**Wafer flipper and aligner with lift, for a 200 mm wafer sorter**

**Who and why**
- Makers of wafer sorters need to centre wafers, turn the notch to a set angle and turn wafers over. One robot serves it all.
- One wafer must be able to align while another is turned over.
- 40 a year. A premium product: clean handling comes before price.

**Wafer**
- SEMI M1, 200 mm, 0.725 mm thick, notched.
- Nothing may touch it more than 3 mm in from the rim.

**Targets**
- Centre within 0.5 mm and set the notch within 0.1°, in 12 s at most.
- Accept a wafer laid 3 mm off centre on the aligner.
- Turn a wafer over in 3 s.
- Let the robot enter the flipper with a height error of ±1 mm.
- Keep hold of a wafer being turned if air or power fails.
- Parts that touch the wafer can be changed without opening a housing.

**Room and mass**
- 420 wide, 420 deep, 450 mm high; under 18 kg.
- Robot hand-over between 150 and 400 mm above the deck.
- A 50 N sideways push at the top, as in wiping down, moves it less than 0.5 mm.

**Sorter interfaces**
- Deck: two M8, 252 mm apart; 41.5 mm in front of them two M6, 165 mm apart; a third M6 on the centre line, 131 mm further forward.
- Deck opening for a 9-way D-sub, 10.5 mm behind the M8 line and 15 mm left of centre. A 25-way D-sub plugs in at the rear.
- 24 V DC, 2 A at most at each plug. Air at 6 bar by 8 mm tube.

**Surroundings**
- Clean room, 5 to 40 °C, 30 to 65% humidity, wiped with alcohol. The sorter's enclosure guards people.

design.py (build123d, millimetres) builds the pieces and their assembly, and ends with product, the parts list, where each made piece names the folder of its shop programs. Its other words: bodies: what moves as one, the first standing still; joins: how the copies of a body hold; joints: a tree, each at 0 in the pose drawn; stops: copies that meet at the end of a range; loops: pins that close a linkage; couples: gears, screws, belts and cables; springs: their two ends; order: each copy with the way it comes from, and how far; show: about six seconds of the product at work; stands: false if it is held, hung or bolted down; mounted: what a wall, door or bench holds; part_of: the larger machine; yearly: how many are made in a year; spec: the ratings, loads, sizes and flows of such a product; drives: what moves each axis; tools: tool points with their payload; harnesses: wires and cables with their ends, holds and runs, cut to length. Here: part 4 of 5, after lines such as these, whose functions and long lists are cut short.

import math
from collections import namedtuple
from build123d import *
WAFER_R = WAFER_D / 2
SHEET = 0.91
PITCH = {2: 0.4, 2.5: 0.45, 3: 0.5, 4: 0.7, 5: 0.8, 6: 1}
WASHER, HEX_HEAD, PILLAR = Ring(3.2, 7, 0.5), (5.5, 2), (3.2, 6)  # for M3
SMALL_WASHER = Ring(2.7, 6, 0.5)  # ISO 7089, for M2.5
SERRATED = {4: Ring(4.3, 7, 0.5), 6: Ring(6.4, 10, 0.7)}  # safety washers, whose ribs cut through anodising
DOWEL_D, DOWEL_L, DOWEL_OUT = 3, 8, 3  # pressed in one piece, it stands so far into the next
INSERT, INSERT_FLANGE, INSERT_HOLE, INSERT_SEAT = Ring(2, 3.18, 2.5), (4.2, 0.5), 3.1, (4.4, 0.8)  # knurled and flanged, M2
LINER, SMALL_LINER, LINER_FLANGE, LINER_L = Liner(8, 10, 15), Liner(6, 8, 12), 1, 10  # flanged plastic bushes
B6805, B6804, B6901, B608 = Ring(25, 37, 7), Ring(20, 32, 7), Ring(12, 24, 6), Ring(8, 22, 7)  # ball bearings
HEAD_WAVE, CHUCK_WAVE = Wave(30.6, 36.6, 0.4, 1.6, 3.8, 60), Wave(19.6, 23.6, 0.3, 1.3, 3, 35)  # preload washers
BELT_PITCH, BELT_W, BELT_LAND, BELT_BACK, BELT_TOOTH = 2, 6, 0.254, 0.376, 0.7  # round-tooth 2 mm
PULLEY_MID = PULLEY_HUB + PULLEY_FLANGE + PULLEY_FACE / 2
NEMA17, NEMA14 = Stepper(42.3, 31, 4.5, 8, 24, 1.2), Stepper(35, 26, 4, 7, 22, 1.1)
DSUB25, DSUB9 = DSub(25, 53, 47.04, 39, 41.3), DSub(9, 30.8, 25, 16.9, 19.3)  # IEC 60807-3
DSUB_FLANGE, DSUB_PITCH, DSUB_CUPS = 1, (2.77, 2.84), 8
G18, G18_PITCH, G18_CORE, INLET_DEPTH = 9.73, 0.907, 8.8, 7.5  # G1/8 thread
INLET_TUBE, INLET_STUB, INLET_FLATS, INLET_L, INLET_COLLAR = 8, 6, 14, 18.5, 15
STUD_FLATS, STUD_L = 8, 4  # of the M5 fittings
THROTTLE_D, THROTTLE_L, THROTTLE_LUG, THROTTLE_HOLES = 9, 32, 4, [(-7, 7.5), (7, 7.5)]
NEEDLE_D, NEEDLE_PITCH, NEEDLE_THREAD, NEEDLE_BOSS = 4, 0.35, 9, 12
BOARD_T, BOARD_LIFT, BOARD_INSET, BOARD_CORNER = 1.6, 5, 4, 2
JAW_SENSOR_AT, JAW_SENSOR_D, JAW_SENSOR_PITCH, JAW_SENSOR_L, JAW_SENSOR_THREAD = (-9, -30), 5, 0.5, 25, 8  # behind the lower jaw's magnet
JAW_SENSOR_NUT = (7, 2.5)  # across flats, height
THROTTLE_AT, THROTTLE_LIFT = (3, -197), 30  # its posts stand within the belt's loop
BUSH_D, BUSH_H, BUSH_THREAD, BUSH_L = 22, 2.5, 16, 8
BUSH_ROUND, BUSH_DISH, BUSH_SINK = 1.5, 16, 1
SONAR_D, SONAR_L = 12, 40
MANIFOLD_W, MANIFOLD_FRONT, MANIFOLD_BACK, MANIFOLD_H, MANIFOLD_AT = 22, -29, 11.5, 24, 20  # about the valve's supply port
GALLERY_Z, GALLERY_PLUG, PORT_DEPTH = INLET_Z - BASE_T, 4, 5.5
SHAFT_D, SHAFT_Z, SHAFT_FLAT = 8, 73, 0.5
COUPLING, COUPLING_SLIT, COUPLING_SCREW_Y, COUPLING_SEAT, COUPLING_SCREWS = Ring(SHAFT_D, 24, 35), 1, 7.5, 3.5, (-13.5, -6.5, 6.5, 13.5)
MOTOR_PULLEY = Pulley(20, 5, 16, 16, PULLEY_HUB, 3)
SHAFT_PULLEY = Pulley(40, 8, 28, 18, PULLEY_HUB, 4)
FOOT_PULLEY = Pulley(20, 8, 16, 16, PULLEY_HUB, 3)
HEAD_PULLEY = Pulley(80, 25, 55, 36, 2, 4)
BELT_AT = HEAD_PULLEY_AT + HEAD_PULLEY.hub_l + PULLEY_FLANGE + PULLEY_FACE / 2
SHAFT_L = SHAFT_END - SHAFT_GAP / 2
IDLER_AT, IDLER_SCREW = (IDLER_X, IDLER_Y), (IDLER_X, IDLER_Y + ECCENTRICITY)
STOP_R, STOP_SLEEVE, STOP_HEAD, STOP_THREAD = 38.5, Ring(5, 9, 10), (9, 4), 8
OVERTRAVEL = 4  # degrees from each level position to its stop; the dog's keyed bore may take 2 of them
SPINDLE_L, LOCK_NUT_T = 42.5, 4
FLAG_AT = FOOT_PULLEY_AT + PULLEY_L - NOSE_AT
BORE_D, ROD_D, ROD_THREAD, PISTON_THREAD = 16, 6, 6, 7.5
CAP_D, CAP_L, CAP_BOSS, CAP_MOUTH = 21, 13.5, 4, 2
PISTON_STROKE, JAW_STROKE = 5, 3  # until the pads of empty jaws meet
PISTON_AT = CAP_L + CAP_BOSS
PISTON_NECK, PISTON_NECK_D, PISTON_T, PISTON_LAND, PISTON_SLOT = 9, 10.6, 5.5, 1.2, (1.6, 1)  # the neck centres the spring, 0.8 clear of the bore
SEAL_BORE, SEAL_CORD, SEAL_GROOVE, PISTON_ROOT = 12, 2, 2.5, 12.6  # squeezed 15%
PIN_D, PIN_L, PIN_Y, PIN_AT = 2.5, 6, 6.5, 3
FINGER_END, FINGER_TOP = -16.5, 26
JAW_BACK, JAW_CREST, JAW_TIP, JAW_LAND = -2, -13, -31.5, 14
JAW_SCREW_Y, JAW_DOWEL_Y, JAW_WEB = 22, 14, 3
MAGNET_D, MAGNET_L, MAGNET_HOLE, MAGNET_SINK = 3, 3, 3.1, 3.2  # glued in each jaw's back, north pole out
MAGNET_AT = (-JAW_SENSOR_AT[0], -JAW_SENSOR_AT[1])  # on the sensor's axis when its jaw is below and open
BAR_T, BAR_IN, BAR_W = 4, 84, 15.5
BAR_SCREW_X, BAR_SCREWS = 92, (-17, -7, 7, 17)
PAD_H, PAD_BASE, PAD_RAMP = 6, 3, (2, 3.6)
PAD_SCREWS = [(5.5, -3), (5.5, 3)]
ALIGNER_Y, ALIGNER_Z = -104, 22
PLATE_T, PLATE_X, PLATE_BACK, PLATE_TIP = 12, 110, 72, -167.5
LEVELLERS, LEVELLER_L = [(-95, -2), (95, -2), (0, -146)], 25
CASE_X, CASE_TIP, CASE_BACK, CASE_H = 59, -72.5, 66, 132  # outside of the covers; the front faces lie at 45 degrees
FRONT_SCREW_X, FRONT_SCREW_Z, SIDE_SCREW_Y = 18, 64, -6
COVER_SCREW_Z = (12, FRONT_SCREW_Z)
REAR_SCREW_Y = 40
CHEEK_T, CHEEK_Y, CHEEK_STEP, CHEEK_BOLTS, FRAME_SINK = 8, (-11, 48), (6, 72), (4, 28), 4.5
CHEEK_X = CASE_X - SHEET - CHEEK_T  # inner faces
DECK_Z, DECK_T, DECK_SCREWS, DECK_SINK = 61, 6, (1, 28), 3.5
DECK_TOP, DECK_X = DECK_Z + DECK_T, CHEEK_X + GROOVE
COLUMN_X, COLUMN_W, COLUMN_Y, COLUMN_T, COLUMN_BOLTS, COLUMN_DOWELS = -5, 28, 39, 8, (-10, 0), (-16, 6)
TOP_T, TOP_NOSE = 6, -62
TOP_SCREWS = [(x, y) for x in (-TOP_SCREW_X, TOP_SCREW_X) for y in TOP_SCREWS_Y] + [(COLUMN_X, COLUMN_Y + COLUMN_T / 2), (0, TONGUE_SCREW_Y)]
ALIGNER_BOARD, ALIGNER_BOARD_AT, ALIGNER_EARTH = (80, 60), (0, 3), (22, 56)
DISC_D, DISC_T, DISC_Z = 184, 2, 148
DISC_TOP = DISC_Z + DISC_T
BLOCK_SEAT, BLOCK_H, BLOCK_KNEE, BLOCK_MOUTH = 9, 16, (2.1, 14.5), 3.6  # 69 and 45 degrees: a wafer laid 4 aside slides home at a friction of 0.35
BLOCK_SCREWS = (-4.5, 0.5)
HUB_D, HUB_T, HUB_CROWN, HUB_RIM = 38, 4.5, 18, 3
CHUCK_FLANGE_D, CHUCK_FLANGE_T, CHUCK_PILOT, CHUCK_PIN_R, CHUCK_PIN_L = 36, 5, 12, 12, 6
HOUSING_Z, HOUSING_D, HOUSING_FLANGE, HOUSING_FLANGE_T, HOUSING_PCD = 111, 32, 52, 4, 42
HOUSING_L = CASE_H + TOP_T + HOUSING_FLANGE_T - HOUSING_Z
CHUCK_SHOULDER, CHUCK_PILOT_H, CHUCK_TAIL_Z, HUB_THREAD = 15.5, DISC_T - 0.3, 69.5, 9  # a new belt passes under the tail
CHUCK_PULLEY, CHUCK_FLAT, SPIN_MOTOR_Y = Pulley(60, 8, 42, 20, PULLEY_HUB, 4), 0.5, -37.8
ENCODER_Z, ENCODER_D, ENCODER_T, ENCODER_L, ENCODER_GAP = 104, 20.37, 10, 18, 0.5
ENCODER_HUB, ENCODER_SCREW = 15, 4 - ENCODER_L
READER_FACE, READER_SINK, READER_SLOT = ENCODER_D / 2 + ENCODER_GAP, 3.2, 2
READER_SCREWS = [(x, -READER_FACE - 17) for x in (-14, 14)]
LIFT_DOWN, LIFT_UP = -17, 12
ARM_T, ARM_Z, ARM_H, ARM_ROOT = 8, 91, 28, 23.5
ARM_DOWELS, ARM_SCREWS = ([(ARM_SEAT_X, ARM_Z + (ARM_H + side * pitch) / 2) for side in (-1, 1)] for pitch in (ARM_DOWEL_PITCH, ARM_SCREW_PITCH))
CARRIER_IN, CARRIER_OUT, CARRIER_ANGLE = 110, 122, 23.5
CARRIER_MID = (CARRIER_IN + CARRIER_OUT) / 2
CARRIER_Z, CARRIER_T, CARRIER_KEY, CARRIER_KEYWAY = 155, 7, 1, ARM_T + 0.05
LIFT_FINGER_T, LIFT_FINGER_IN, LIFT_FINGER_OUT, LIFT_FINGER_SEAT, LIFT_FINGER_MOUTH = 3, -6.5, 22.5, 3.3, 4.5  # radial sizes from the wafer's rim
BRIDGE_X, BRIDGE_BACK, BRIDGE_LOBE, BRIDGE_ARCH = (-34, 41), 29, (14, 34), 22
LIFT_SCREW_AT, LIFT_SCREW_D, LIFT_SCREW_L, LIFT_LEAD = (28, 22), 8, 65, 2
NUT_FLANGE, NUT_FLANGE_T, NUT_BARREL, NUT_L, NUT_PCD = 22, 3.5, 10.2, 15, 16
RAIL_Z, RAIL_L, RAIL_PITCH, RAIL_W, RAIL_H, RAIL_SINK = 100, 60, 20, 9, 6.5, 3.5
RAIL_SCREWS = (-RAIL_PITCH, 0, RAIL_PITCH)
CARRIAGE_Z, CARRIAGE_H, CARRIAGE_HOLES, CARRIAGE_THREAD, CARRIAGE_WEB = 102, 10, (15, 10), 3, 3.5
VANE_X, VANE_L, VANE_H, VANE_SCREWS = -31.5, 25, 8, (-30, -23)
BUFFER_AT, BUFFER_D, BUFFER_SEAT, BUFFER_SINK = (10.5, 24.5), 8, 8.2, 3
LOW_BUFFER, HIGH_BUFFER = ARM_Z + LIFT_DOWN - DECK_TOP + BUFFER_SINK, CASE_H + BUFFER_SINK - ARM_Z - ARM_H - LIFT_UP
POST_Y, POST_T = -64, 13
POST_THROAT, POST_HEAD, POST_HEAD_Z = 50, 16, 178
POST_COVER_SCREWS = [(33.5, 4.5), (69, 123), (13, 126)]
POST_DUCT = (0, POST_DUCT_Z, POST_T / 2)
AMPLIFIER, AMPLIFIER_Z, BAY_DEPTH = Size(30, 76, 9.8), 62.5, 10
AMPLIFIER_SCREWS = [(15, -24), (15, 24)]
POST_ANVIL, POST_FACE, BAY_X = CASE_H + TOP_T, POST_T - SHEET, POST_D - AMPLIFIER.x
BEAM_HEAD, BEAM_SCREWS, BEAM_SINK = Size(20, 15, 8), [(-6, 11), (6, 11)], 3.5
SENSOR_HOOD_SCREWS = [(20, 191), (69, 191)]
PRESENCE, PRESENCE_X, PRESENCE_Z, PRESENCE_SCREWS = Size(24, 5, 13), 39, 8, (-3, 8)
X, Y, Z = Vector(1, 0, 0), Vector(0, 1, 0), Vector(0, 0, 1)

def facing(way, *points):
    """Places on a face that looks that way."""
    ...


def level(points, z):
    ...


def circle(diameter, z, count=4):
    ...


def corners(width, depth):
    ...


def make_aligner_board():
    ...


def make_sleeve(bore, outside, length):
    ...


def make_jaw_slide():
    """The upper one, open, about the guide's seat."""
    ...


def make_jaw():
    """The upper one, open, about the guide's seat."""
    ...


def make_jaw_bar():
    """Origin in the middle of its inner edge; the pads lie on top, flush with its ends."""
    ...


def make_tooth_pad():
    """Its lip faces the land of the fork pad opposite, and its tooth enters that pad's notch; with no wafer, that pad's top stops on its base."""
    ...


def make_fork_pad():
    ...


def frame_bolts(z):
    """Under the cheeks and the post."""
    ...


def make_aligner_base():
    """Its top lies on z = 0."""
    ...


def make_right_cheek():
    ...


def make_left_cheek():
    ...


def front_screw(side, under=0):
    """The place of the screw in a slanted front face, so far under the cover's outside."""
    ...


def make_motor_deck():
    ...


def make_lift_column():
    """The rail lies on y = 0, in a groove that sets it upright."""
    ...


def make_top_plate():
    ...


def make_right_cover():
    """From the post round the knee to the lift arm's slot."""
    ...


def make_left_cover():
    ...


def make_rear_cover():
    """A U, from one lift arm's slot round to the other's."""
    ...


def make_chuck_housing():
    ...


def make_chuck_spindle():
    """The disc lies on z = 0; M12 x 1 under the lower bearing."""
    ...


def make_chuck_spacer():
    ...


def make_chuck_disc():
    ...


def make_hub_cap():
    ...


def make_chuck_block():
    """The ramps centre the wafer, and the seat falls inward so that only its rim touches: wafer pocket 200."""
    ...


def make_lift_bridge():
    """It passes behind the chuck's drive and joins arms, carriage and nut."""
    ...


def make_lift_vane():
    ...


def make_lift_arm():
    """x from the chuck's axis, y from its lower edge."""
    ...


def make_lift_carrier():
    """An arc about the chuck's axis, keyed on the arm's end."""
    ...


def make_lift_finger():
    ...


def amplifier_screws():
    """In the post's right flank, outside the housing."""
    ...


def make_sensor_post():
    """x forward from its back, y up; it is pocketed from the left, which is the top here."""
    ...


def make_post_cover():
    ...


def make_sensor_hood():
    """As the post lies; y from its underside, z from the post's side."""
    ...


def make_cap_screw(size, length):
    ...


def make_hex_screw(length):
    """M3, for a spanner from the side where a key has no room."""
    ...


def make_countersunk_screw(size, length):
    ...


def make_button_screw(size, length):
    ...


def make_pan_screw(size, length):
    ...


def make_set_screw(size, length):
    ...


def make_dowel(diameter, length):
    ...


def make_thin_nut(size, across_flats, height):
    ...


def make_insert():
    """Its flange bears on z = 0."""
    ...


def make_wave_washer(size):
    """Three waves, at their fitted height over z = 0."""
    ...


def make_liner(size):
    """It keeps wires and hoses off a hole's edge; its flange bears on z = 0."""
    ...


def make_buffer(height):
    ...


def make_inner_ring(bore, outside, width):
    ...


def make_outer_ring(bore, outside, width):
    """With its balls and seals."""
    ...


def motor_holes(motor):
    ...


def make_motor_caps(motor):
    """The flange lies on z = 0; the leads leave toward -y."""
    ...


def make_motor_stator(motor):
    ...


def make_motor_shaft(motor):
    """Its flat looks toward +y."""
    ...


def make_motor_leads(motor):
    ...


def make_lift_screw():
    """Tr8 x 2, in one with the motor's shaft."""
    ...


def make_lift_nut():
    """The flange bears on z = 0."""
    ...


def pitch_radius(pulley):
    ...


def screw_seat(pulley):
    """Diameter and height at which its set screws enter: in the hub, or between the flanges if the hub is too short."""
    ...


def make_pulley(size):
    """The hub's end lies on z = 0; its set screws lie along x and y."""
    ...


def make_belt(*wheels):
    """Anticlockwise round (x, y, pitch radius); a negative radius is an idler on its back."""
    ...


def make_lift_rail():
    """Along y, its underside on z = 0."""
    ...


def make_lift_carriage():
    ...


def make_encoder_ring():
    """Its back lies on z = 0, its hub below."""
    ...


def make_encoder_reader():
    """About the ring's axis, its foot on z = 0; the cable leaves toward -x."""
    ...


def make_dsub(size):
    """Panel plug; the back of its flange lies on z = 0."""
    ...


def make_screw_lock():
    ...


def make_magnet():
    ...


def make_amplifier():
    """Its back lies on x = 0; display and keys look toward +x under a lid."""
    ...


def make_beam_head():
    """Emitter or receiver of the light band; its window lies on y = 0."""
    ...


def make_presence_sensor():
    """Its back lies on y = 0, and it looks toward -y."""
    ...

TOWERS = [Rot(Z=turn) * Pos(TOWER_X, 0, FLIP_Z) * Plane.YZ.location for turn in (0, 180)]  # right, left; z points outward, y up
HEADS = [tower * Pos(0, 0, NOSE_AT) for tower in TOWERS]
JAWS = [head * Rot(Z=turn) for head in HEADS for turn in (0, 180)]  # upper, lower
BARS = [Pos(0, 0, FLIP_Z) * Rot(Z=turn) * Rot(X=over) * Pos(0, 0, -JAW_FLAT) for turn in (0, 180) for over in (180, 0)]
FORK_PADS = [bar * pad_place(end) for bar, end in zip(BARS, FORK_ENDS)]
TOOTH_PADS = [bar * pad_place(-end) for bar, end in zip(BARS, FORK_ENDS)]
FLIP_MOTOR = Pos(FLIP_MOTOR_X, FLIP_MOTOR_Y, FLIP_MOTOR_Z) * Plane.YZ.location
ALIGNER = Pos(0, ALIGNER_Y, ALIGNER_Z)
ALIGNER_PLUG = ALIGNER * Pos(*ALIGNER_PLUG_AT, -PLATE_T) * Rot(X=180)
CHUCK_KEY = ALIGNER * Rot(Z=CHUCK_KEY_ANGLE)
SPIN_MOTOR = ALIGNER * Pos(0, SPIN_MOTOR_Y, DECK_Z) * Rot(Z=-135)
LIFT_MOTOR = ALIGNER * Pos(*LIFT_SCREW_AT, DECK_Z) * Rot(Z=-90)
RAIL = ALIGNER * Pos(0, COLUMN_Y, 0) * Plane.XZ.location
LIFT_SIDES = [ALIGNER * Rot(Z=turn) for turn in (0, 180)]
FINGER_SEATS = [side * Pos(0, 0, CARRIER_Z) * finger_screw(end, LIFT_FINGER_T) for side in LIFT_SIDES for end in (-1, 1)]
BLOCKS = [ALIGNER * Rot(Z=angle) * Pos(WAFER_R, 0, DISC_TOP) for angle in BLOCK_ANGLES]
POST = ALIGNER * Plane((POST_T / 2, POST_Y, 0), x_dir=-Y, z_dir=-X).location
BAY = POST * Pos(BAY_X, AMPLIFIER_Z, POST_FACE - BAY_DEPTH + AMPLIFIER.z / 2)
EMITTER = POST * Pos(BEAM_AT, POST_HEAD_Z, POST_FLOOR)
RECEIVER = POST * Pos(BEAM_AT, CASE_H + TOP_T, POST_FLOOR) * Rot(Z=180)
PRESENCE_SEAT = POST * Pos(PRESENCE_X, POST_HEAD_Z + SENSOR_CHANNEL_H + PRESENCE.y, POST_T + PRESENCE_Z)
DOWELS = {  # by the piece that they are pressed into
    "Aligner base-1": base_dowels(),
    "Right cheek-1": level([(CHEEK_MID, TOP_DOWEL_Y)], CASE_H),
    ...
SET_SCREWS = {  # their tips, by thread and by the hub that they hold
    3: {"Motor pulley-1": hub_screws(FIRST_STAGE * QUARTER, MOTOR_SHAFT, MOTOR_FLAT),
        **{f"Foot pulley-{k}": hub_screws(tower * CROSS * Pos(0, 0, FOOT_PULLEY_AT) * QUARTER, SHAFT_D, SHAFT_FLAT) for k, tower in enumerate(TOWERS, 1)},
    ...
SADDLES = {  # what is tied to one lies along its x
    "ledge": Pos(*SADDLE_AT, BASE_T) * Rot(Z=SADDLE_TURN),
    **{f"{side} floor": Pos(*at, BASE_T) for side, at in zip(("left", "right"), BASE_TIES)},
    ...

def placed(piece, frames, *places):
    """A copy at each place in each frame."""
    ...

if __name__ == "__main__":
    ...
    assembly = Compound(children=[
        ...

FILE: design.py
        *placed(make_jaw_slide(), JAWS),  # Jaw slide
        *placed(make_dowel(PIN_D, PIN_L), JAWS, *facing(X, (-PIN_L / 2, PIN_Y, PIN_AT))),  # Slide pin
        *placed(make_jaw(), JAWS),  # Jaw
        *placed(make_magnet(), JAWS, Pos(*MAGNET_AT, JAW_BACK - MAGNET_SINK)),  # Jaw magnet
        *placed(make_dowel(2.5, 10), JAWS, Pos(0, JAW_DOWEL_Y, FINGER_END - 7)),  # Jaw dowel
        *placed(make_cap_screw(2.5, 8), JAWS, *facing(-Z, (0, JAW_SCREW_Y, FINGER_END - JAW_WEB))),  # Jaw screw
        *placed(make_jaw_bar(), BARS, Pos(BAR_IN, 0, 0)),  # Jaw bar
        *placed(make_countersunk_screw(3, 8), BARS, *level([(BAR_SCREW_X, y) for y in BAR_SCREWS], BAR_T)),  # Bar screw
        *placed(make_fork_pad(), FORK_PADS, Pos(0, 0, BAR_T)),  # Fork pad
        *placed(make_tooth_pad(), TOOTH_PADS, Pos(0, 0, BAR_T)),  # Tooth pad
        *placed(make_insert(), TOOTH_PADS, *level(PAD_SCREWS, BAR_T + PAD_BASE - INSERT_SEAT[1])),  # Pad insert
        *placed(make_countersunk_screw(2, 8), FORK_PADS, *facing(-Z, *[(x, y, 0) for x, y in PAD_SCREWS])),  # Fork pad screw
        *placed(make_countersunk_screw(2, 6), TOOTH_PADS, *facing(-Z, *[(x, y, 0) for x, y in PAD_SCREWS])),  # Tooth pad screw

        ALIGNER * make_aligner_base(),  # Aligner base-1
        *placed(make_set_screw(6, LEVELLER_L), [ALIGNER], *level(LEVELLERS, LEVELLER_L - ALIGNER_Z)),  # Levelling screw
        *placed(make_cap_screw(4, 16), [ALIGNER], *frame_bolts(FRAME_SINK - PLATE_T)),  # Frame bolt
        *placed(make_dowel(DOWEL_D, DOWEL_L), [ALIGNER * place for places in DOWELS.values() for place in places], Pos(0, 0, DOWEL_OUT - DOWEL_L)),  # Frame dowel
        ALIGNER * Pos(*ALIGNER_BOARD_AT, BOARD_LIFT) * make_aligner_board(),  # Aligner board-1
        ALIGNER * Pos(CHEEK_X, 0, 0) * make_right_cheek(),  # Right cheek-1
        ALIGNER * Pos(-CHEEK_X, 0, 0) * make_left_cheek(),  # Left cheek-1
        ALIGNER * Pos(0, 0, DECK_Z) * make_motor_deck(),  # Motor deck-1
        *placed(make_cap_screw(3, 10), [ALIGNER],
                *[facing(X * side, (side * (CHEEK_X + CHEEK_T - DECK_SINK), y, DECK_Z + DECK_T / 2))[0] for side in (1, -1) for y in DECK_SCREWS]),  # Deck screw
        ALIGNER * Pos(0, COLUMN_Y, DECK_TOP) * make_lift_column(),  # Lift column-1
        *placed(make_cap_screw(4, 12), [ALIGNER], *facing(-Z, *[(x, COLUMN_Y + COLUMN_T / 2, DECK_Z) for x in COLUMN_BOLTS])),  # Column bolt
        ALIGNER * Pos(0, 0, CASE_H) * make_top_plate(),  # Top plate-1

        *placed(make_countersunk_screw(3, 12), [ALIGNER], *level(TOP_SCREWS, CASE_H + TOP_T)),  # Top screw
        ALIGNER * make_right_cover(),  # Right cover-1
        ALIGNER * make_left_cover(),  # Left cover-1
        ALIGNER * make_rear_cover(),  # Rear cover-1
        *placed(make_button_screw(3, 6), [ALIGNER], front_screw(1), front_screw(-1),
                *[facing(X * side, (side * CASE_X, y, z))[0] for side in (1, -1) for y in (SIDE_SCREW_Y, REAR_SCREW_Y) for z in COVER_SCREW_Z]),  # Cover screw
        ALIGNER_PLUG * make_dsub(DSUB9),  # Aligner plug-1
        *placed(make_screw_lock(), [ALIGNER_PLUG], *level([(-DSUB9.locks / 2, 0), (DSUB9.locks / 2, 0)], DSUB_FLANGE)),  # Screw lock

        SPIN_MOTOR * Rot(Z=-90) * make_motor_caps(NEMA14),  # Spin motor case-1
        SPIN_MOTOR * make_motor_stator(NEMA14),  # Spin motor stator-1
        SPIN_MOTOR * Rot(Z=-90) * make_motor_leads(NEMA14),  # Spin motor leads-1
        SPIN_MOTOR * Rot(Z=-90) * make_motor_shaft(NEMA14),  # Spin motor shaft-1
        *placed(make_hex_screw(10), [SPIN_MOTOR], *level(motor_holes(NEMA14), DECK_T + WASHER.width)),  # Spin motor screw
        *placed(make_sleeve(*WASHER), [SPIN_MOTOR], *level(motor_holes(NEMA14), DECK_T)),  # Motor washer
        SPIN_MOTOR * Pos(0, 0, CHUCK_TAIL_Z - DECK_Z) * make_pulley(MOTOR_PULLEY),  # Motor pulley-2
        CHUCK_KEY * Pos(0, 0, CHUCK_TAIL_Z) * make_pulley(CHUCK_PULLEY),  # Chuck pulley-1
        ALIGNER * Pos(0, 0, CHUCK_TAIL_Z + PULLEY_MID) * make_belt((0, 0, pitch_radius(CHUCK_PULLEY)), (0, SPIN_MOTOR_Y, pitch_radius(MOTOR_PULLEY))),  # Chuck belt-1
        ALIGNER * Pos(0, 0, HOUSING_Z) * make_chuck_housing(),  # Chuck housing-1
        *placed(make_countersunk_screw(3, 10), [ALIGNER], *circle(HOUSING_PCD, HOUSING_Z + HOUSING_L)),  # Housing screw
        *placed(make_inner_ring(*B6901), [ALIGNER], Pos(0, 0, HOUSING_Z + HOUSING_L - B6901.width), Pos(0, 0, HOUSING_Z)),  # Chuck bearing inner
        *placed(make_outer_ring(*B6901), [ALIGNER], Pos(0, 0, HOUSING_Z + HOUSING_L - B6901.width), Pos(0, 0, HOUSING_Z)),  # Chuck bearing outer
        ALIGNER * Pos(0, 0, HOUSING_Z + B6901.width) * make_chuck_spacer(),  # Chuck spacer-1
        ALIGNER * Pos(0, 0, HOUSING_Z + B6901.width) * make_wave_washer(CHUCK_WAVE),  # Chuck wave washer-1
        CHUCK_KEY * Pos(0, 0, DISC_Z) * make_chuck_spindle(),  # Chuck spindle-1
        ALIGNER * Pos(0, 0, HOUSING_Z - LOCK_NUT_T) * make_thin_nut(B6901.bore, 15, LOCK_NUT_T),  # Chuck nut-1
        CHUCK_KEY * Pos(0, 0, ENCODER_Z) * make_encoder_ring(),  # Encoder ring-1
        ALIGNER * Pos(0, 0, ENCODER_Z) * make_encoder_reader(),  # Encoder reader-1
        *placed(make_sleeve(*PILLAR, CASE_H - ENCODER_Z), [ALIGNER], *level(READER_SCREWS, ENCODER_Z)),  # Reader spacer
        *placed(make_cap_screw(3, 40), [ALIGNER], *facing(-Z, *[(x, y, ENCODER_Z - ENCODER_T + READER_SINK) for x, y in READER_SCREWS])),  # Reader screw
        CHUCK_KEY * Pos(CHUCK_PIN_R, 0, DISC_Z + CHUCK_PILOT_H - CHUCK_PIN_L) * make_dowel(3, CHUCK_PIN_L),  # Disc pin-1
        ALIGNER * Pos(0, 0, DISC_Z) * make_chuck_disc(),  # Chuck disc-1
        ALIGNER * Pos(0, 0, DISC_TOP) * make_hub_cap(),  # Hub cap-1
        ALIGNER * Pos(0, 0, DISC_TOP + HUB_T) * make_countersunk_screw(4, 12),  # Hub screw-1
        *placed(make_chuck_block(), BLOCKS),  # Chuck block
        *placed(make_pan_screw(2, 6), BLOCKS, *facing(-Z, *[(x, 0, -DISC_T) for x in BLOCK_SCREWS])),  # Block screw

        LIFT_MOTOR * make_motor_caps(NEMA17),  # Lift motor case-1
        LIFT_MOTOR * make_motor_stator(NEMA17),  # Lift motor stator-1
        LIFT_MOTOR * make_motor_leads(NEMA17),  # Lift motor leads-1
        LIFT_MOTOR * make_lift_screw(),  # Lift screw-1
        *placed(make_cap_screw(3, 10), [LIFT_MOTOR], *level(motor_holes(NEMA17), DECK_T)),  # Deck motor screw
        ALIGNER * Pos(*LIFT_SCREW_AT, ARM_Z) * make_lift_nut(),  # Lift nut-1
        *placed(make_cap_screw(3, 10), [ALIGNER * Pos(*LIFT_SCREW_AT, ARM_Z) * Rot(X=180)], *circle(NUT_PCD, NUT_FLANGE_T)),  # Nut screw
        RAIL * Pos(0, RAIL_Z, 0) * make_lift_rail(),  # Lift rail-1
        *placed(make_cap_screw(3, 8), [RAIL], *level([(0, RAIL_Z + z) for z in RAIL_SCREWS], RAIL_H - RAIL_SINK)),  # Rail screw
        RAIL * Pos(0, CARRIAGE_Z, 0) * make_lift_carriage(),  # Lift carriage-1
        *placed(make_cap_screw(3, 6), [RAIL * Pos(0, CARRIAGE_Z, 0)], *level(corners(*CARRIAGE_HOLES), COLUMN_Y - BRIDGE_BACK + CARRIAGE_WEB)),  # Carriage screw
        ALIGNER * Pos(0, 0, ARM_Z) * make_lift_bridge(),  # Lift bridge-1
        ALIGNER * Pos(*BUFFER_AT, DECK_TOP - BUFFER_SINK) * make_buffer(LOW_BUFFER),  # Lower buffer-1
        ALIGNER * Pos(*BUFFER_AT, CASE_H + BUFFER_SINK) * Rot(X=180) * make_buffer(HIGH_BUFFER),  # Upper buffer-1
        ALIGNER * Pos(VANE_X, BRIDGE_BACK + SHEET, CARRIAGE_Z) * Plane.XZ.location * make_lift_vane(),  # Lift vane-1
        *placed(make_cap_screw(2.5, 6), [ALIGNER], *facing(Y, *[(x, BRIDGE_BACK + SHEET, CARRIAGE_Z) for x in VANE_SCREWS])),  # Vane screw
        *placed(make_lift_arm(), LIFT_SIDES, Pos(0, 0, ARM_Z) * Plane.XZ.location),  # Lift arm
        *placed(make_cap_screw(4, 16), [ALIGNER], *facing(-Y, *[(side * x, -ARM_T / 2, z) for side in (1, -1) for x, z in ARM_SCREWS])),  # Arm screw
        *placed(make_lift_carrier(), LIFT_SIDES, Pos(CARRIER_MID, 0, CARRIER_Z)),  # Lift carrier
        *placed(make_countersunk_screw(3, 12), LIFT_SIDES, Pos(CARRIER_MID, 0, CARRIER_Z + CARRIER_T)),  # Carrier screw
        *placed(make_lift_finger(), LIFT_SIDES,
                *[Rot(Z=end * CARRIER_ANGLE) * Pos(WAFER_R, end * LIFT_FINGER_T / 2, CARRIER_Z) * Plane.XZ.location for end in (-1, 1)]),  # Lift finger
        *placed(make_sleeve(*SMALL_WASHER), FINGER_SEATS),  # Finger washer
        *placed(make_button_screw(2.5, 8), FINGER_SEATS, Pos(0, 0, SMALL_WASHER.width)),  # Finger screw

        POST * make_sensor_post(),  # Sensor post-1
        POST * facing(-X, POST_DUCT)[0] * make_liner(SMALL_LINER),  # Post liner-1
        POST * Pos(0, 0, POST_FACE) * make_post_cover(),  # Post cover-1
        *placed(make_button_screw(3, 6), [POST], *level(POST_COVER_SCREWS, POST_T)),  # Cover screw
        BAY * make_amplifier(),  # Edge amplifier-1
        *placed(make_countersunk_screw(2.5, 8), [POST], *amplifier_screws()),  # Amplifier screw
        EMITTER * make_beam_head(),  # Edge emitter-1
        RECEIVER * make_beam_head(),  # Edge receiver-1
        *placed(make_cap_screw(2.5, 8), [EMITTER, RECEIVER], *level(BEAM_SCREWS, BEAM_HEAD.z - BEAM_SINK)),  # Sensor screw
        POST * Pos(0, POST_HEAD_Z, POST_T) * make_sensor_hood(),  # Sensor hood-1
        *placed(make_countersunk_screw(2.5, 20), [POST], *facing(-Z, *[(x, y, 0) for x, y in SENSOR_HOOD_SCREWS])),  # Sensor hood screw
        PRESENCE_SEAT * make_presence_sensor(),  # Presence sensor-1
        *placed(make_cap_screw(2, 8), [PRESENCE_SEAT], *facing(-Y, *[(x, -PRESENCE.y, 0) for x in PRESENCE_SCREWS])),  # Presence screw
    ])


# ================================================================ product
def copies(name, first, last=None):
    """Copies 1 to first, or first to last."""
    return [f"{name}-{n}" for n in (range(first, last + 1) if last else range(1, first + 1))]


def share(name, each, k):
    """The copies that belong to the k-th of several like groups."""
    return copies(name, each * (k - 1) + 1, each * k)


def pad_screws(n):
    return share("Fork pad screw", 2, n) + share("Tooth pad screw", 2, n)


def dowels(copy):
    """The frame dowels that are pressed into it."""
    holders = [holder for holder, places in DOWELS.items() for _ in places]
    return [f"Frame dowel-{n}" for n, holder in enumerate(holders, 1) if holder == copy]


def set_screws(hub):
    """Those that hold it, each with the way that it comes from."""
    name, size = ("Small set screw", 3) if hub in SET_SCREWS[3] else ("Large set screw", 4)
    tips = [(holder, tip) for holder, places in SET_SCREWS[size].items() for tip in places]
    return {f"{name}-{n}": Plane(tip).z_dir for n, (holder, tip) in enumerate(tips, 1) if holder == hub}


def hubs(*names):
    """With their set screws."""
    return [copy for hub in names for copy in (hub, *set_screws(hub))]


def thread(male, d, start, end, pitch=None):
    return {"male": male, "d": d, "pitch": pitch or PITCH[d], "from": list(start), "to": list(end)}


def axial(male, d, start, end, pitch=None):
    return thread(male, d, (0, 0, start), (0, 0, end), pitch)


def unit(name, material, finish, grams, *threads, **more):
    return {"bought": name, "material": material, "finish": finish, "grams": grams, **({"threads": list(threads)} if threads else {}), **more}


def motor_body(axis):
    """What stands still in a stepper."""
    return [f"{axis} motor {part}-1" for part in ("case", "stator", "leads")]


def motor_threads(size):
    return [thread(False, 3, (x, y, 0), (x, y, -size.corner)) for x, y in motor_holes(size)]


def hub_threads(screw, bore, hub, z):
    return [thread(False, screw, way * bore / 2 + Z * z, way * hub / 2 + Z * z) for way in (X, Y)]


def pulley_unit(size, grams):
    return unit(f"timing pulley GT2, {size.teeth} teeth, 6 mm belt, bore {size.bore}", "aluminium 6061", "aluminium", grams,
                *hub_threads(size.screw, size.bore, *screw_seat(size)))


def wave_unit(bearing, size, grams):
    return unit(f"wave spring washer for bearing {bearing}, {size.outside} x {size.bore} x {size.sheet}, free height {size.free}, {size.newtons} N",
                "stainless spring steel 301", "stainless steel", grams, flexible=True)


def serrated_unit(screw, grams):
    return unit("serrated safety washer M{}, {} x {} x {}, A2".format(screw, *SERRATED[screw]), **BRIGHT, grams=grams)


def liner_unit(size, grams):
    return unit(f"flanged plain bush {size.bore} x {size.outside} x {LINER_L}, flange {size.flange}, plastic", "filled pa6 with solid lubricant", "dark grey plastic", grams)


def buffer_unit(height, grams):
    return unit(f"self-adhesive buffer {BUFFER_D} x {height}, polyurethane 70 Shore A", "polyurethane rubber", "black rubber", grams)


def belt_unit(length):
    return unit(f"timing belt round-tooth 2 mm, 6 wide, endless, {length} long, {length // BELT_PITCH} teeth", "rubber", "black rubber", round(length / 130, 1), flexible=True)


def put(names, way=None, travel=20, **more):
    step = {"put": [names] if isinstance(names, str) else names, **more}
    return step if way is None else {**step, "from": list(way), "travel": travel}


ALUMINIUM, STAINLESS, SHEET_STEEL = "aluminium 6061-T6", "stainless steel 303", "stainless steel 304"
LAMINATE = "G10 laminate"
SATIN, GREY, BLACK, MIRROR, CREAM = "aluminium", "#4a4745 anodised", "#17171b anodised", "chrome", "#e6dac3 plastic"
BRIGHT = {"material": "stainless steel A2", "finish": "stainless steel"}  # every fastener, for the clean room
MADE = [
    (ALUMINIUM, SATIN, ["Flipper base", "Upright", "Gusset", "Tower hood", "Plug bracket", "Manifold", "Motor bracket", "Union stay", "Bearing cartridge",
                        "Aligner base", "Right cheek", "Left cheek", "Motor deck", "Lift column", "Lift bridge"]),
    (ALUMINIUM, GREY, ["Lift arm", "Lift carrier", "Sensor post"]),
    (ALUMINIUM, BLACK, ["Jaw", "Top plate", "Chuck housing", "Hub cap", "Sensor hood"]),
    ("aluminium 5052-H32", BLACK, ["Tower panel"]),
    (SHEET_STEEL, MIRROR, ["Box cover", "Right cover", "Left cover", "Rear cover", "Post cover"]),
    (SHEET_STEEL, "stainless steel", ["Flag", "Stop dog", "Lift vane"]),
    ("stainless spring steel 301", "stainless steel", ["Return spring"]),  # cold-drawn wire, EN 10270-3
    (STAINLESS, "stainless steel", ["Shaft spacer", "Eccentric", "Flip spindle", "Bearing spacer", "Pulley spacer", "Chuck spindle", "Chuck spacer"]),
    ("stainless steel 420", "ground steel", ["Wedge", "Jaw guide", "Guide cover", "Jaw slide"]),
    ("bronze CuAl10", "bronze", ["Piston"]),
    (LAMINATE, "#33363a plastic", ["Jaw bar", "Chuck disc"]),
    ("PEEK", CREAM, ["Cylinder cap", "Fork pad", "Tooth pad", "Chuck block", "Lift finger"]),
    ("acetal (POM)", "#1f5fa8 plastic", ["Sensor bush"]),
    ("FR4", "green plastic", ["Flipper board", "Aligner board"]),
]
STANDARD = {
    "ISO4762 M6x20": ["Base bolt"], "ISO4762 M5x25": ["Gusset screw"], "ISO4762 M4x40": ["Hood screw"], "ISO4762 M4x12": ["Column bolt"],
    "ISO4762 M4x16": ["Bracket bolt", "Frame bolt", "Arm screw"], "ISO4762 M3x40": ["Reader screw", "Throttle screw"], "ISO4762 M4x25": ["Eccentric screw"],
    "ISO4762 M3x25": ["Stay screw"], "ISO4762 M3x10": ["Deck screw", "Deck motor screw", "Nut screw", "Coupling screw"],
    "ISO4017 M3x12": ["Flip motor screw", "Board screw"], "ISO4017 M3x10": ["Spin motor screw"],
    "ISO4762 M3x8": ["Rail screw"], "ISO4762 M3x6": ["Carriage screw", "Earth screw"], "ISO4762 M2.5x8": ["Jaw screw", "Sensor screw"],
    "ISO4762 M2.5x6": ["Vane screw"], "ISO4762 M2x12": ["Valve screw"], "ISO4762 M2.5x12": ["Guide screw"], "ISO4762 M2x8": ["Presence screw"],
    "ISO4762 M2x6": ["Fork screw"], "ISO10642 M4x12": ["Hub screw"], "ISO10642 M3x12": ["Cartridge screw", "Top screw", "Carrier screw"],
    "ISO10642 M3x10": ["Housing screw"], "ISO10642 M3x8": ["Bar screw"], "ISO10642 M2.5x20": ["Sensor hood screw"], "ISO10642 M2.5x8": ["Panel screw", "Amplifier screw"],
    "ISO10642 M2x8": ["Fork pad screw"], "ISO10642 M2x6": ["Tooth pad screw"],
    "ISO7380 M4x8": ["Box screw"], "ISO7380 M3x8": ["Saddle screw"], "ISO7380 M3x6": ["Cover screw"],
    "ISO7380 M2.5x8": ["Finger screw"], "ISO7045 M2x6": ["Block screw"], f"ISO4026 M6x{LEVELLER_L}": ["Levelling screw"], "ISO4026 M4x5": ["Large set screw"],
    "ISO4026 M3x4": ["Small set screw"], "ISO2338 5x16": ["Upright dowel"], "ISO2338 3x8": ["Frame dowel"], "ISO2338 3x6": ["Disc pin"],
    "ISO2338 2.5x10": ["Jaw dowel"], "ISO7089 M3": ["Motor washer"], "ISO7089 M2.5": ["Finger washer"],
    "BEARING 6805": ["Head bearing inner", "Head bearing outer"], "BEARING 6901": ["Chuck bearing inner", "Chuck bearing outer"],
    "BEARING 608": ["Shaft bearing inner", "Shaft bearing outer"], "BEARING 6804": ["Idler inner", "Idler outer"],
}
FLIP_STEPPER = "NEMA stepper motor 17, 42 x 34, D shaft 5, 0.26 N m"
SPIN_STEPPER = "NEMA stepper motor 14, 35 x 34, D shaft 5, 0.18 N m"
LIFT_STEPPER = f"lead screw stepper motor 17 x 34, Tr8 x 2, {LIFT_SCREW_L} long"
LIFT_GUIDE = f"profile rail and carriage miniature 9, standard, {RAIL_L} long, 1.86 kN"
ENCODER = "magnetic encoder ring and reader 20, bore 8, 8192 steps, 5 V"  # its cable is five leads from the side
ROTARY_ELBOW = "rotary push-in elbow M5, 4 mm tube, ball bearing, 10 bar"
INLET_FITTING = "straight push-in fitting G1/8 for 8 mm tube, wide release collar, 10 bar"
FLOW_CONTROL = "two-way needle throttle, in line, push-in for 4 mm tube, with lock nut, 10 bar"
TEE_FITTING = "push-in branch tee M5, 4 mm tube, 10 bar"

PIECES = {name: {"folder": name.lower().replace(" ", "_"), "material": material, "finish": finish} for material, finish, names in MADE for name in names}
PIECES["Wedge"]["threads"] = [axial(True, 4, PISTON_AT, PISTON_AT + ROD_THREAD)]
PIECES["Piston"]["threads"] = [axial(False, 4, 0, PISTON_THREAD)]
PIECES["Upright"]["threads"] = [thread(False, JAW_SENSOR_D, (*JAW_SENSOR_AT, 0), (*JAW_SENSOR_AT, JAW_SENSOR_THREAD), JAW_SENSOR_PITCH)]
PIECES["Flip spindle"]["threads"] = [axial(True, B6805.bore, FLAG_AT, SPINDLE_L, 1)]
PIECES["Chuck spindle"]["threads"] = [axial(True, B6901.bore, ENCODER_Z - DISC_Z, HOUSING_Z - DISC_Z, 1)]
PIECES["Manifold"]["threads"] = [thread(False, G18, (0, MANIFOLD_BACK, GALLERY_Z), (0, MANIFOLD_BACK - INLET_DEPTH, GALLERY_Z), G18_PITCH)]
PIECES["Sensor bush"]["threads"] = [axial(True, BUSH_THREAD, -BUSH_L, 0, 1), axial(False, SONAR_D, -BUSH_L, BUSH_H - BUSH_SINK, 1)]
PIECES |= {name: {"bought": size, **(BRIGHT if size.startswith("ISO") else {})} for size, names in STANDARD.items() for name in names}
PIECES["Piston seal"] = {"bought": f"ORING {SEAL_BORE}x{SEAL_CORD}", "material": "rubber FKM"}
PIECES["Jaw magnet"] = {"bought": f"MAGNET {MAGNET_D}x{MAGNET_L}", "material": "samarium cobalt"}
for axis, stepper, size, caps, stator in (("Flip", FLIP_STEPPER, NEMA17, 53, 163), ("Spin", SPIN_STEPPER, NEMA14, 34, 132), ("Lift", LIFT_STEPPER, NEMA17, 53, 163)):
    PIECES |= {f"{axis} motor case": unit(stepper, "die-cast aluminium", "aluminium", caps, *motor_threads(size)),
               f"{axis} motor stator": unit(stepper, "laminated steel", "black paint", stator),
               f"{axis} motor leads": unit(stepper, "copper wire in pvc", "red plastic", 0.2)}
PIECES |= {
    "Flip motor shaft": unit(FLIP_STEPPER, STAINLESS, "ground steel", 4.1),
    "Spin motor shaft": unit(SPIN_STEPPER, STAINLESS, "ground steel", 4),
    "Lift screw": unit(LIFT_STEPPER, SHEET_STEEL, "rolled steel", 27, axial(True, LIFT_SCREW_D, 3, LIFT_SCREW_L, LIFT_LEAD)),
    "Lift nut": unit(LIFT_STEPPER, "brass", "brass", 14, axial(False, LIFT_SCREW_D, -NUT_FLANGE_T, NUT_L - NUT_FLANGE_T, LIFT_LEAD)),
    "Lift rail": unit(LIFT_GUIDE, "bearing steel", "ground steel", 23),
    "Lift carriage": unit(LIFT_GUIDE, "bearing steel", "ground steel", 16,
                          *[thread(False, 3, (x, y, CARRIAGE_H), (x, y, CARRIAGE_H - CARRIAGE_THREAD)) for x, y in corners(*CARRIAGE_HOLES)]),
    "Motor pulley": pulley_unit(MOTOR_PULLEY, 6), "Shaft pulley": pulley_unit(SHAFT_PULLEY, 15), "Foot pulley": pulley_unit(FOOT_PULLEY, 5),
    "Head pulley": pulley_unit(HEAD_PULLEY, 47), "Chuck pulley": pulley_unit(CHUCK_PULLEY, 32),
    "Cross shaft": unit(f"ground precision shaft {SHAFT_D} j5, cut to {SHAFT_L:g}, two flats, ends chamfered", STAINLESS, "ground steel", 59),
    "Shaft coupling": unit("rigid clamp coupling, bores {}, {} x {}, 10 N m".format(*COUPLING), "aluminium 6061", "aluminium", 33,
                           *[thread(False, 3, (-COUPLING_SLIT / 2, COUPLING_SCREW_Y, z), (-9, COUPLING_SCREW_Y, z)) for z in COUPLING_SCREWS]),
    "Motor belt": belt_unit(140), "Tower belt": belt_unit(650), "Chuck belt": belt_unit(160),
    "Spindle nut": unit("hex lock nut M25x1, 30 across flats, 4 high", STAINLESS, "stainless steel", 9, axial(False, B6805.bore, 0, LOCK_NUT_T, 1)),
    "Chuck nut": unit("hex lock nut M12x1, 15 across flats, 4 high", STAINLESS, "stainless steel", 2.8, axial(False, B6901.bore, 0, LOCK_NUT_T, 1)),
    "Bush nut": unit("hex lock nut M16x1, 19 across flats, 4 high", STAINLESS, "stainless steel", 3.5, axial(False, BUSH_THREAD, 0, LOCK_NUT_T, 1)),
    "Wafer sensor nut": unit("hex lock nut M12x1, 15 across flats, 4 high", STAINLESS, "stainless steel", 2.8, axial(False, SONAR_D, 0, LOCK_NUT_T, 1)),
    "Head wave washer": wave_unit(6805, HEAD_WAVE, 1), "Chuck wave washer": wave_unit(6901, CHUCK_WAVE, 0.32),
    "Slide pin": unit(f"hardened dowel pin {PIN_D} m6 x {PIN_L}, martensitic stainless, ISO 8734", "hardened stainless steel 420", "ground steel", 0.23),
    "Pad insert": unit(f"flanged press-in threaded insert M2, knurled, {INSERT.outside} x {INSERT.width}, A2", "stainless steel A2", "stainless steel", 0.12,
                       axial(False, INSERT.bore, INSERT_FLANGE[1], INSERT_FLANGE[1] - INSERT.width)),
    "Stop screw": unit(f"shoulder screw {STOP_SLEEVE.bore} x {STOP_SLEEVE.width}, M4, A2", "stainless steel A2", "stainless steel", 4, axial(True, 4, -2, -STOP_THREAD)),
    "Stop sleeve": unit("buffer sleeve {} x {} x {}, polyurethane 90 Shore A".format(*STOP_SLEEVE), "polyurethane rubber", "black rubber", 0.5),
    "Idler washer": unit("large washer ISO7093 M4, 12 x 1, A2", **BRIGHT, grams=0.78),
    "Board spacer": unit("spacer sleeve 6 x 3.2 x 5", "PA6", "white plastic", 0.1),
    "Reader spacer": unit("spacer sleeve 6 x 3.2 x 28", "aluminium 6061", "aluminium", 1.5),
    "Throttle post": unit(f"aluminium round spacer M3 x {THROTTLE_LIFT}, plain, outside 6", "aluminium 6061", "aluminium", 1.6),
    "Duct liner": liner_unit(LINER, 0.55), "Post liner": liner_unit(SMALL_LINER, 0.41),
    "Lower buffer": buffer_unit(LOW_BUFFER, 0.6), "Upper buffer": buffer_unit(HIGH_BUFFER, 0.24),
    "Earth washer": unit("spring lock washer M3, DIN 127 B, 3.1 x 6.2 x 0.8", **BRIGHT, grams=0.11),
    "Base washer": serrated_unit(6, 0.21), "Bracket washer": serrated_unit(4, 0.08),
    "Tie saddle": unit("cable tie saddle 9.5 x 16, for M3", "PA6", "#dcdad2 plastic", 0.6),
    "Flipper plug": unit("D-sub 25 panel plug, solder cups, 5 A", "tinned steel", "nickel", 12),
    "Aligner plug": unit("D-sub 9 panel plug, solder cups, 5 A", "tinned steel", "nickel", 6),
    "Screw lock": unit("D-sub screw lock, M3 x 6 stud", "brass", "nickel", 0.9, axial(True, 3, 0, -6)),
    "Encoder ring": unit(ENCODER, "steel", "blackened steel", 29, *hub_threads(3, CHUCK_PULLEY.bore, ENCODER_HUB, ENCODER_SCREW)),
    "Encoder reader": unit(ENCODER, "zinc die casting", "zinc", 32),
    "Light fork": unit("slotted photo sensor, gap 5, PNP 24 V 15 mA", "PBT", "black plastic", 2),
    "Jaw sensor": unit("linear Hall position sensor M5 x 25, 0 to 125 mT, analogue output 0 to 10 volts, 24 V 10 mA", STAINLESS, "stainless steel", 3,
                       axial(True, JAW_SENSOR_D, 0, JAW_SENSOR_L, JAW_SENSOR_PITCH)),
    "Sensor nut": unit("hex lock nut M5x0.5, {} across flats, {} high".format(*JAW_SENSOR_NUT), STAINLESS, "stainless steel", 0.5,
                       axial(False, JAW_SENSOR_D, 0, JAW_SENSOR_NUT[1], JAW_SENSOR_PITCH)),
    "Wafer sensor": unit("ultrasonic sensor M12 x 40, 30 to 400 mm, PNP 24 V 25 mA", "PBT", "white plastic", 15, axial(True, SONAR_D, -1, -SONAR_L + 5, 1)),
    "Edge amplifier": unit("laser sensor amplifier 10 x 30 x 76, analogue output 1 to 5 volts, 24 V 1 W", "PC", "#24242e plastic", 25,
                           *[thread(False, 2.5, (x, y, -AMPLIFIER.z / 2), (x, y, AMPLIFIER.z / 2)) for x, y in AMPLIFIER_SCREWS]),
    "Edge emitter": unit("laser sensor head, emitter of a 10 mm band, class 1", "PC", "black plastic", 6),
    "Edge receiver": unit("laser sensor head, receiver of a 10 mm band", "PC", "black plastic", 6),
    "Presence sensor": unit("convergent reflective photo sensor 24 x 13 x 5, 10 to 28 mm, PNP 24 V 15 mA", "PBT", "black plastic", 4),
    "Air inlet": unit(INLET_FITTING, "brass", "nickel", 14, axial(True, G18, 0, -INLET_STUB, G18_PITCH)),
    "Inlet collar": unit(INLET_FITTING, "acetal (POM)", "#1f4fa8 plastic", 0.4),
    "Tee stud": unit(TEE_FITTING, "brass", "nickel", 2.5, axial(True, 5, 0, -STUD_L)),
    "Tee body": unit(TEE_FITTING, "PBT", "black plastic", 3.4),
    "Tee collar": unit(TEE_FITTING, "acetal (POM)", "#1f4fa8 plastic", 0.15),
    "Throttle body": unit(FLOW_CONTROL, "PBT", "light grey plastic", 3,
                          thread(False, NEEDLE_D, (0, NEEDLE_BOSS, THROTTLE_D / 2), (0, NEEDLE_BOSS - NEEDLE_THREAD, THROTTLE_D / 2), NEEDLE_PITCH)),
    "Throttle needle": unit(FLOW_CONTROL, "brass", "nickel", 2.8, axial(True, NEEDLE_D, 0, -NEEDLE_THREAD, NEEDLE_PITCH)),
    "Throttle collar": unit(FLOW_CONTROL, "acetal (POM)", "#1f4fa8 plastic", 0.15),
    "Exhaust filter": unit("exhaust filter and silencer M5, sintered stainless steel, 10 bar", "stainless steel 316", "stainless steel", 3, axial(True, 5, 0, -STUD_L)),
    "Gallery plug": unit("blanking plug M3 with sealing ring, 10 bar", "brass", "nickel", 0.6, axial(True, 3, 0, -3)),
    "Valve": unit("latching solenoid valve 3/2, 10 mm, sub-base, with inlet check and gasket, 24 V 1 W", "PBT", "light grey plastic", 14),
    "Pressure switch": unit("pressure switch M5, 0 to 10 bar, PNP 24 V 10 mA", "brass", "nickel", 8, axial(True, 5, 0, -STUD_L)),
    "Union stem": unit(ROTARY_ELBOW, "brass", "nickel", 4, axial(True, 5, 0, -STUD_L)),
    "Union elbow": unit(ROTARY_ELBOW, "PBT", "light grey plastic", 4),
    "Union collar": unit(ROTARY_ELBOW, "acetal (POM)", "#1f4fa8 plastic", 0.15),
}

BODIES = {
    "frame": [],
    "flip motor": ["Flip motor shaft-1", *hubs("Motor pulley-1")],
    "cross shaft": [*copies("Cross shaft", 2), "Shaft coupling-1", *copies("Coupling screw", 4), *copies("Shaft bearing inner", 2), *copies("Shaft spacer", 2),
                    *hubs("Shaft pulley-1", *copies("Foot pulley", 2))],
    "spin motor": ["Spin motor shaft-1", *hubs("Motor pulley-2")],
    "chuck": ["Chuck spindle-1", *copies("Chuck bearing inner", 2), "Chuck spacer-1", "Chuck nut-1", *hubs("Encoder ring-1", "Chuck pulley-1"),
              "Disc pin-1", "Chuck disc-1", "Hub cap-1", "Hub screw-1", *copies("Chuck block", 4), *copies("Block screw", 8)],
    "lift screw": ["Lift screw-1"],
    "lift": ["Lift bridge-1", "Lift carriage-1", *copies("Carriage screw", 4), "Lift nut-1", *copies("Nut screw", 4), "Lift vane-1", *copies("Vane screw", 2),
             *copies("Lift arm", 2), *copies("Arm screw", 4), *copies("Lift carrier", 2), *copies("Carrier screw", 2), *copies("Lift finger", 4),
             *copies("Finger washer", 4), *copies("Finger screw", 4), *dowels("Lift bridge-1")],
}
CHUCK_CENTRE = [0, ALIGNER_Y, ALIGNER_Z + DISC_TOP + BLOCK_SEAT]
JOINTS = [
    {"name": "flip motor", "type": "hinge", "on": "frame", "moves": "flip motor", "at": list(FLIP_MOTOR.position), "axis": list(X)},
    {"name": "cross shaft", "type": "hinge", "on": "frame", "moves": "cross shaft", "at": [0, 0, SHAFT_Z], "axis": list(X)},
    {"name": "chuck", "type": "hinge", "on": "frame", "moves": "chuck", "at": CHUCK_CENTRE, "axis": list(Z), "after": {"lift": LIFT_DOWN}},
    {"name": "spin motor", "type": "hinge", "on": "frame", "moves": "spin motor", "at": list(SPIN_MOTOR.position), "axis": list(Z)},
    {"name": "lift", "type": "slide", "on": "frame", "moves": "lift", "at": list((RAIL * Pos(0, CARRIAGE_Z, 0)).position), "axis": list(Z), "range": [LIFT_DOWN, LIFT_UP]},
    {"name": "lift screw", "type": "hinge", "on": "frame", "moves": "lift screw", "at": list(LIFT_MOTOR.position), "axis": list(Z)},
]
COUPLES = [
    {"follows": "cross shaft", "drive": "flip", "between": ["Foot pulley-1", "Head pulley-1"], "belt": "Tower belt-1"},
    {"follows": "left flip", "drive": "cross shaft", "between": ["Head pulley-2", "Foot pulley-2"], "belt": "Tower belt-2"},
    {"follows": "flip motor", "drive": "cross shaft", "between": ["Motor pulley-1", "Shaft pulley-1"], "belt": "Motor belt-1"},
    {"follows": "spin motor", "drive": "chuck", "between": ["Motor pulley-2", "Chuck pulley-1"], "belt": "Chuck belt-1"},
    {"follows": "lift screw", "drive": "lift", "ratio": -360 / LIFT_LEAD, "between": ["Lift screw-1", "Lift nut-1"], "unit": True},
]
DRIVES = [  # flip and chuck at half the motors' holding torque through 8:1 and 3:1; the lift's peak is its data sheet's thrust
    {"joint": "flip", "by": ["Flip motor case-1", "Flip motor shaft-1"], "rated": 1.0, "peak": 1.8, "speed": 180, "brake": False},
    {"joint": "chuck", "by": ["Spin motor case-1", "Spin motor shaft-1"], "rated": 0.25, "peak": 0.5, "speed": 360, "brake": False},
    {"joint": "lift", "by": ["Lift motor case-1", "Lift screw-1"], "rated": 100, "peak": 120, "speed": 20, "brake": False},  # the screw locks itself
]

JOINS = [["Disc pin-1", "Chuck spindle-1", "press"], *[[dowel, "Flipper base-1", "press"] for dowel in copies("Upright dowel", 4)],
         ["Chuck bearing outer-1", "Chuck housing-1", "press"], *[[dowel, copy, "press"] for copy in DOWELS for dowel in dowels(copy)],
         ["Post liner-1", "Sensor post-1", "press"], ["Lower buffer-1", "Motor deck-1", "glue"], ["Upper buffer-1", "Top plate-1", "glue"]]
STOPS = [{"joint": "lift", "at": LIFT_DOWN, "between": ["Lift bridge-1", "Lower buffer-1"]},
         {"joint": "lift", "at": LIFT_UP, "between": ["Lift bridge-1", "Upper buffer-1"]},
         {"joint": "flip", "at": -OVERTRAVEL, "between": ["Stop dog-1", "Stop sleeve-1"]},
         {"joint": "flip", "at": 180 + OVERTRAVEL, "between": ["Stop dog-1", "Stop sleeve-2"]}]
LOOPS, SPRINGS = [], []
SIDES = ((1, "right", X), (2, "left", -X))

for k, side, out in SIDES:
    head, grip, place = f"{side} head", f"{side} grip", HEADS[k - 1]
    BODIES[head] = [f"{name}-{k}" for name in ("Flip spindle", "Bearing spacer", "Pulley spacer", "Stop dog", "Flag", "Spindle nut", "Cylinder cap",
                                               "Jaw guide", "Guide cover", "Union stem", "Return spring")]
    BODIES[head] += [*hubs(f"Head pulley-{k}"), *share("Head bearing inner", 2, k), *share("Guide screw", 4, k)]
    BODIES[f"{side} piston"] = [f"Piston-{k}", f"Piston seal-{k}", f"Wedge-{k}"]
    BODIES[f"{side} idler"] = [f"Idler outer-{k}"]
    JOINTS += [
        {"name": "flip" if k == 1 else "left flip", "type": "hinge", "on": "frame", "moves": head, "at": list(place.position), "axis": list(X),
         **({"range": [-OVERTRAVEL, 180 + OVERTRAVEL]} if k == 1 else {})},  # the left head follows between like stops of its own
        {"name": grip, "type": "slide", "on": head, "moves": f"{side} piston", "at": list((place * Pos(0, 0, PISTON_AT)).position), "axis": list(out),
         "range": [0, PISTON_STROKE]},
        {"name": f"{side} idler", "type": "hinge", "on": "frame", "moves": f"{side} idler", "at": list((TOWERS[k - 1] * Pos(*IDLER_AT, BELT_AT)).position), "axis": list(X)},
    ]
    COUPLES.append({"follows": f"{side} idler", "drive": "cross shaft", "between": [f"Idler outer-{k}", f"Foot pulley-{k}"], "belt": f"Tower belt-{k}", "crossed": True})
    DRIVES.append({"joint": grip, "by": [f"Flip spindle-{k}", f"Piston-{k}"], "rated": 100, "peak": 120, "speed": 25, "brake": False})  # bore 16 at 6 bar, opening
    STOPS += [{"joint": grip, "at": 0, "between": [f"Piston-{k}", f"Cylinder cap-{k}"]},
              {"joint": grip, "at": PISTON_STROKE, "between": [f"Fork pad-{2 * k}", f"Tooth pad-{2 * k - 1}"]}]
    SPRINGS.append({"copy": f"Return spring-{k}", "from": [head, list((place * Pos(0, 0, CAP_L)).position)],
                    "to": [f"{side} piston", list((place * Pos(0, 0, PISTON_AT + PISTON_NECK)).position)]})
    JOINS += [[f"Shaft bearing outer-{k}", f"Upright-{k}", "press"], [f"Shaft bearing inner-{k}", f"Cross shaft-{k}", "press"],
              ["Shaft coupling-1", f"Cross shaft-{k}", "clamp"], [f"Head bearing outer-{2 * k}", f"Bearing cartridge-{k}", "press"],
              *[[liner, f"{wall}-{k}", "press"] for liner, wall in zip(share("Duct liner", 4, k), ("Upright", "Gusset") * 2)]]  # sold oversize and drawn as fitted
    for n, which, up in ((2 * k - 1, "upper", Z), (2 * k, "lower", -Z)):
        jaw, pin = f"{side} {which} jaw", list((JAWS[n - 1] * Pos(0, PIN_Y, PIN_AT)).position)
        BODIES[jaw] = [f"{name}-{n}" for name in ("Jaw slide", "Slide pin", "Jaw", "Jaw magnet", "Jaw dowel", "Jaw screw", "Jaw bar", "Fork pad", "Tooth pad")]
        BODIES[jaw] += share("Bar screw", 4, n) + share("Pad insert", 2, n) + pad_screws(n)
        JOINTS.append({"name": jaw, "type": "slide", "on": head, "moves": jaw, "at": pin, "axis": list(-up), "range": [0, JAW_STROKE]})
        LOOPS.append({"between": [f"{side} piston", jaw], "type": "slot", "at": pin, "axis": list(Y), "along": list((out * PISTON_STROKE + up * JAW_STROKE).normalized())})
        JOINS += [[f"Slide pin-{n}", f"Jaw slide-{n}", "press"], [f"Jaw dowel-{n}", f"Jaw slide-{n}", "press"], [f"Jaw magnet-{n}", f"Jaw-{n}", "glue"],
                  *[[insert, f"Tooth pad-{n}", "press"] for insert in share("Pad insert", 2, n)]]


def saddle(name):
    """Its number and its place."""
    return list(SADDLES).index(name) + 1, Plane(SADDLES[name])


def saddle_steps(*names):
    """For saddles on one face."""
    numbers, places = zip(*map(saddle, names))
    return [put([f"{piece}-{n}" for n in numbers], places[0].z_dir, 10) for piece in ("Tie saddle", "Saddle screw")]


def tighten(hub):
    return [put(screw, way) for screw, way in set_screws(hub).items()]


def head_steps(k, out):
    """A spindle goes into its upright from outside; slides, wedge, guide, cap, spring and piston go into its nose as one unit."""
    (front, rear), across = (2 * k - 1, 2 * k), Z.cross(out)
    return [
        put(f"Jaw sensor-{k}", out, 30), put(f"Sensor nut-{k}", out),
        {"group": f"piston {k}", "steps": [put(f"Piston-{k}"), put(f"Piston seal-{k}", out)]},
        {"group": f"wedge {k}", "steps": [put(f"Wedge-{k}"), put(share("Jaw slide", 2, k), -out), put(share("Slide pin", 2, k), across), put(share("Jaw dowel", 2, k), -out),
                                          put(f"Jaw guide-{k}", out, 40), put(f"Cylinder cap-{k}", out, 30), put(f"Return spring-{k}", out), put(f"@piston {k}", out)]},
        {"group": f"head {k}", "steps": [
            put(f"Bearing cartridge-{k}"), put(f"Head wave washer-{k}", -out),
            put([f"Head bearing inner-{front}", f"Head bearing outer-{front}"], -out), put(f"Flip spindle-{k}", -out, 60),
            put(f"Bearing spacer-{k}", out, 50), put([f"Head bearing inner-{rear}", f"Head bearing outer-{rear}"], out, 50), put(f"Pulley spacer-{k}", out, 40)]},
        put(f"@head {k}", out, 70), put(share("Cartridge screw", 4, k), out),
        put(f"@wedge {k}", -out, 50), put(f"Guide cover-{k}", -out, 30), put(share("Guide screw", 4, k), -out, 30),
    ]
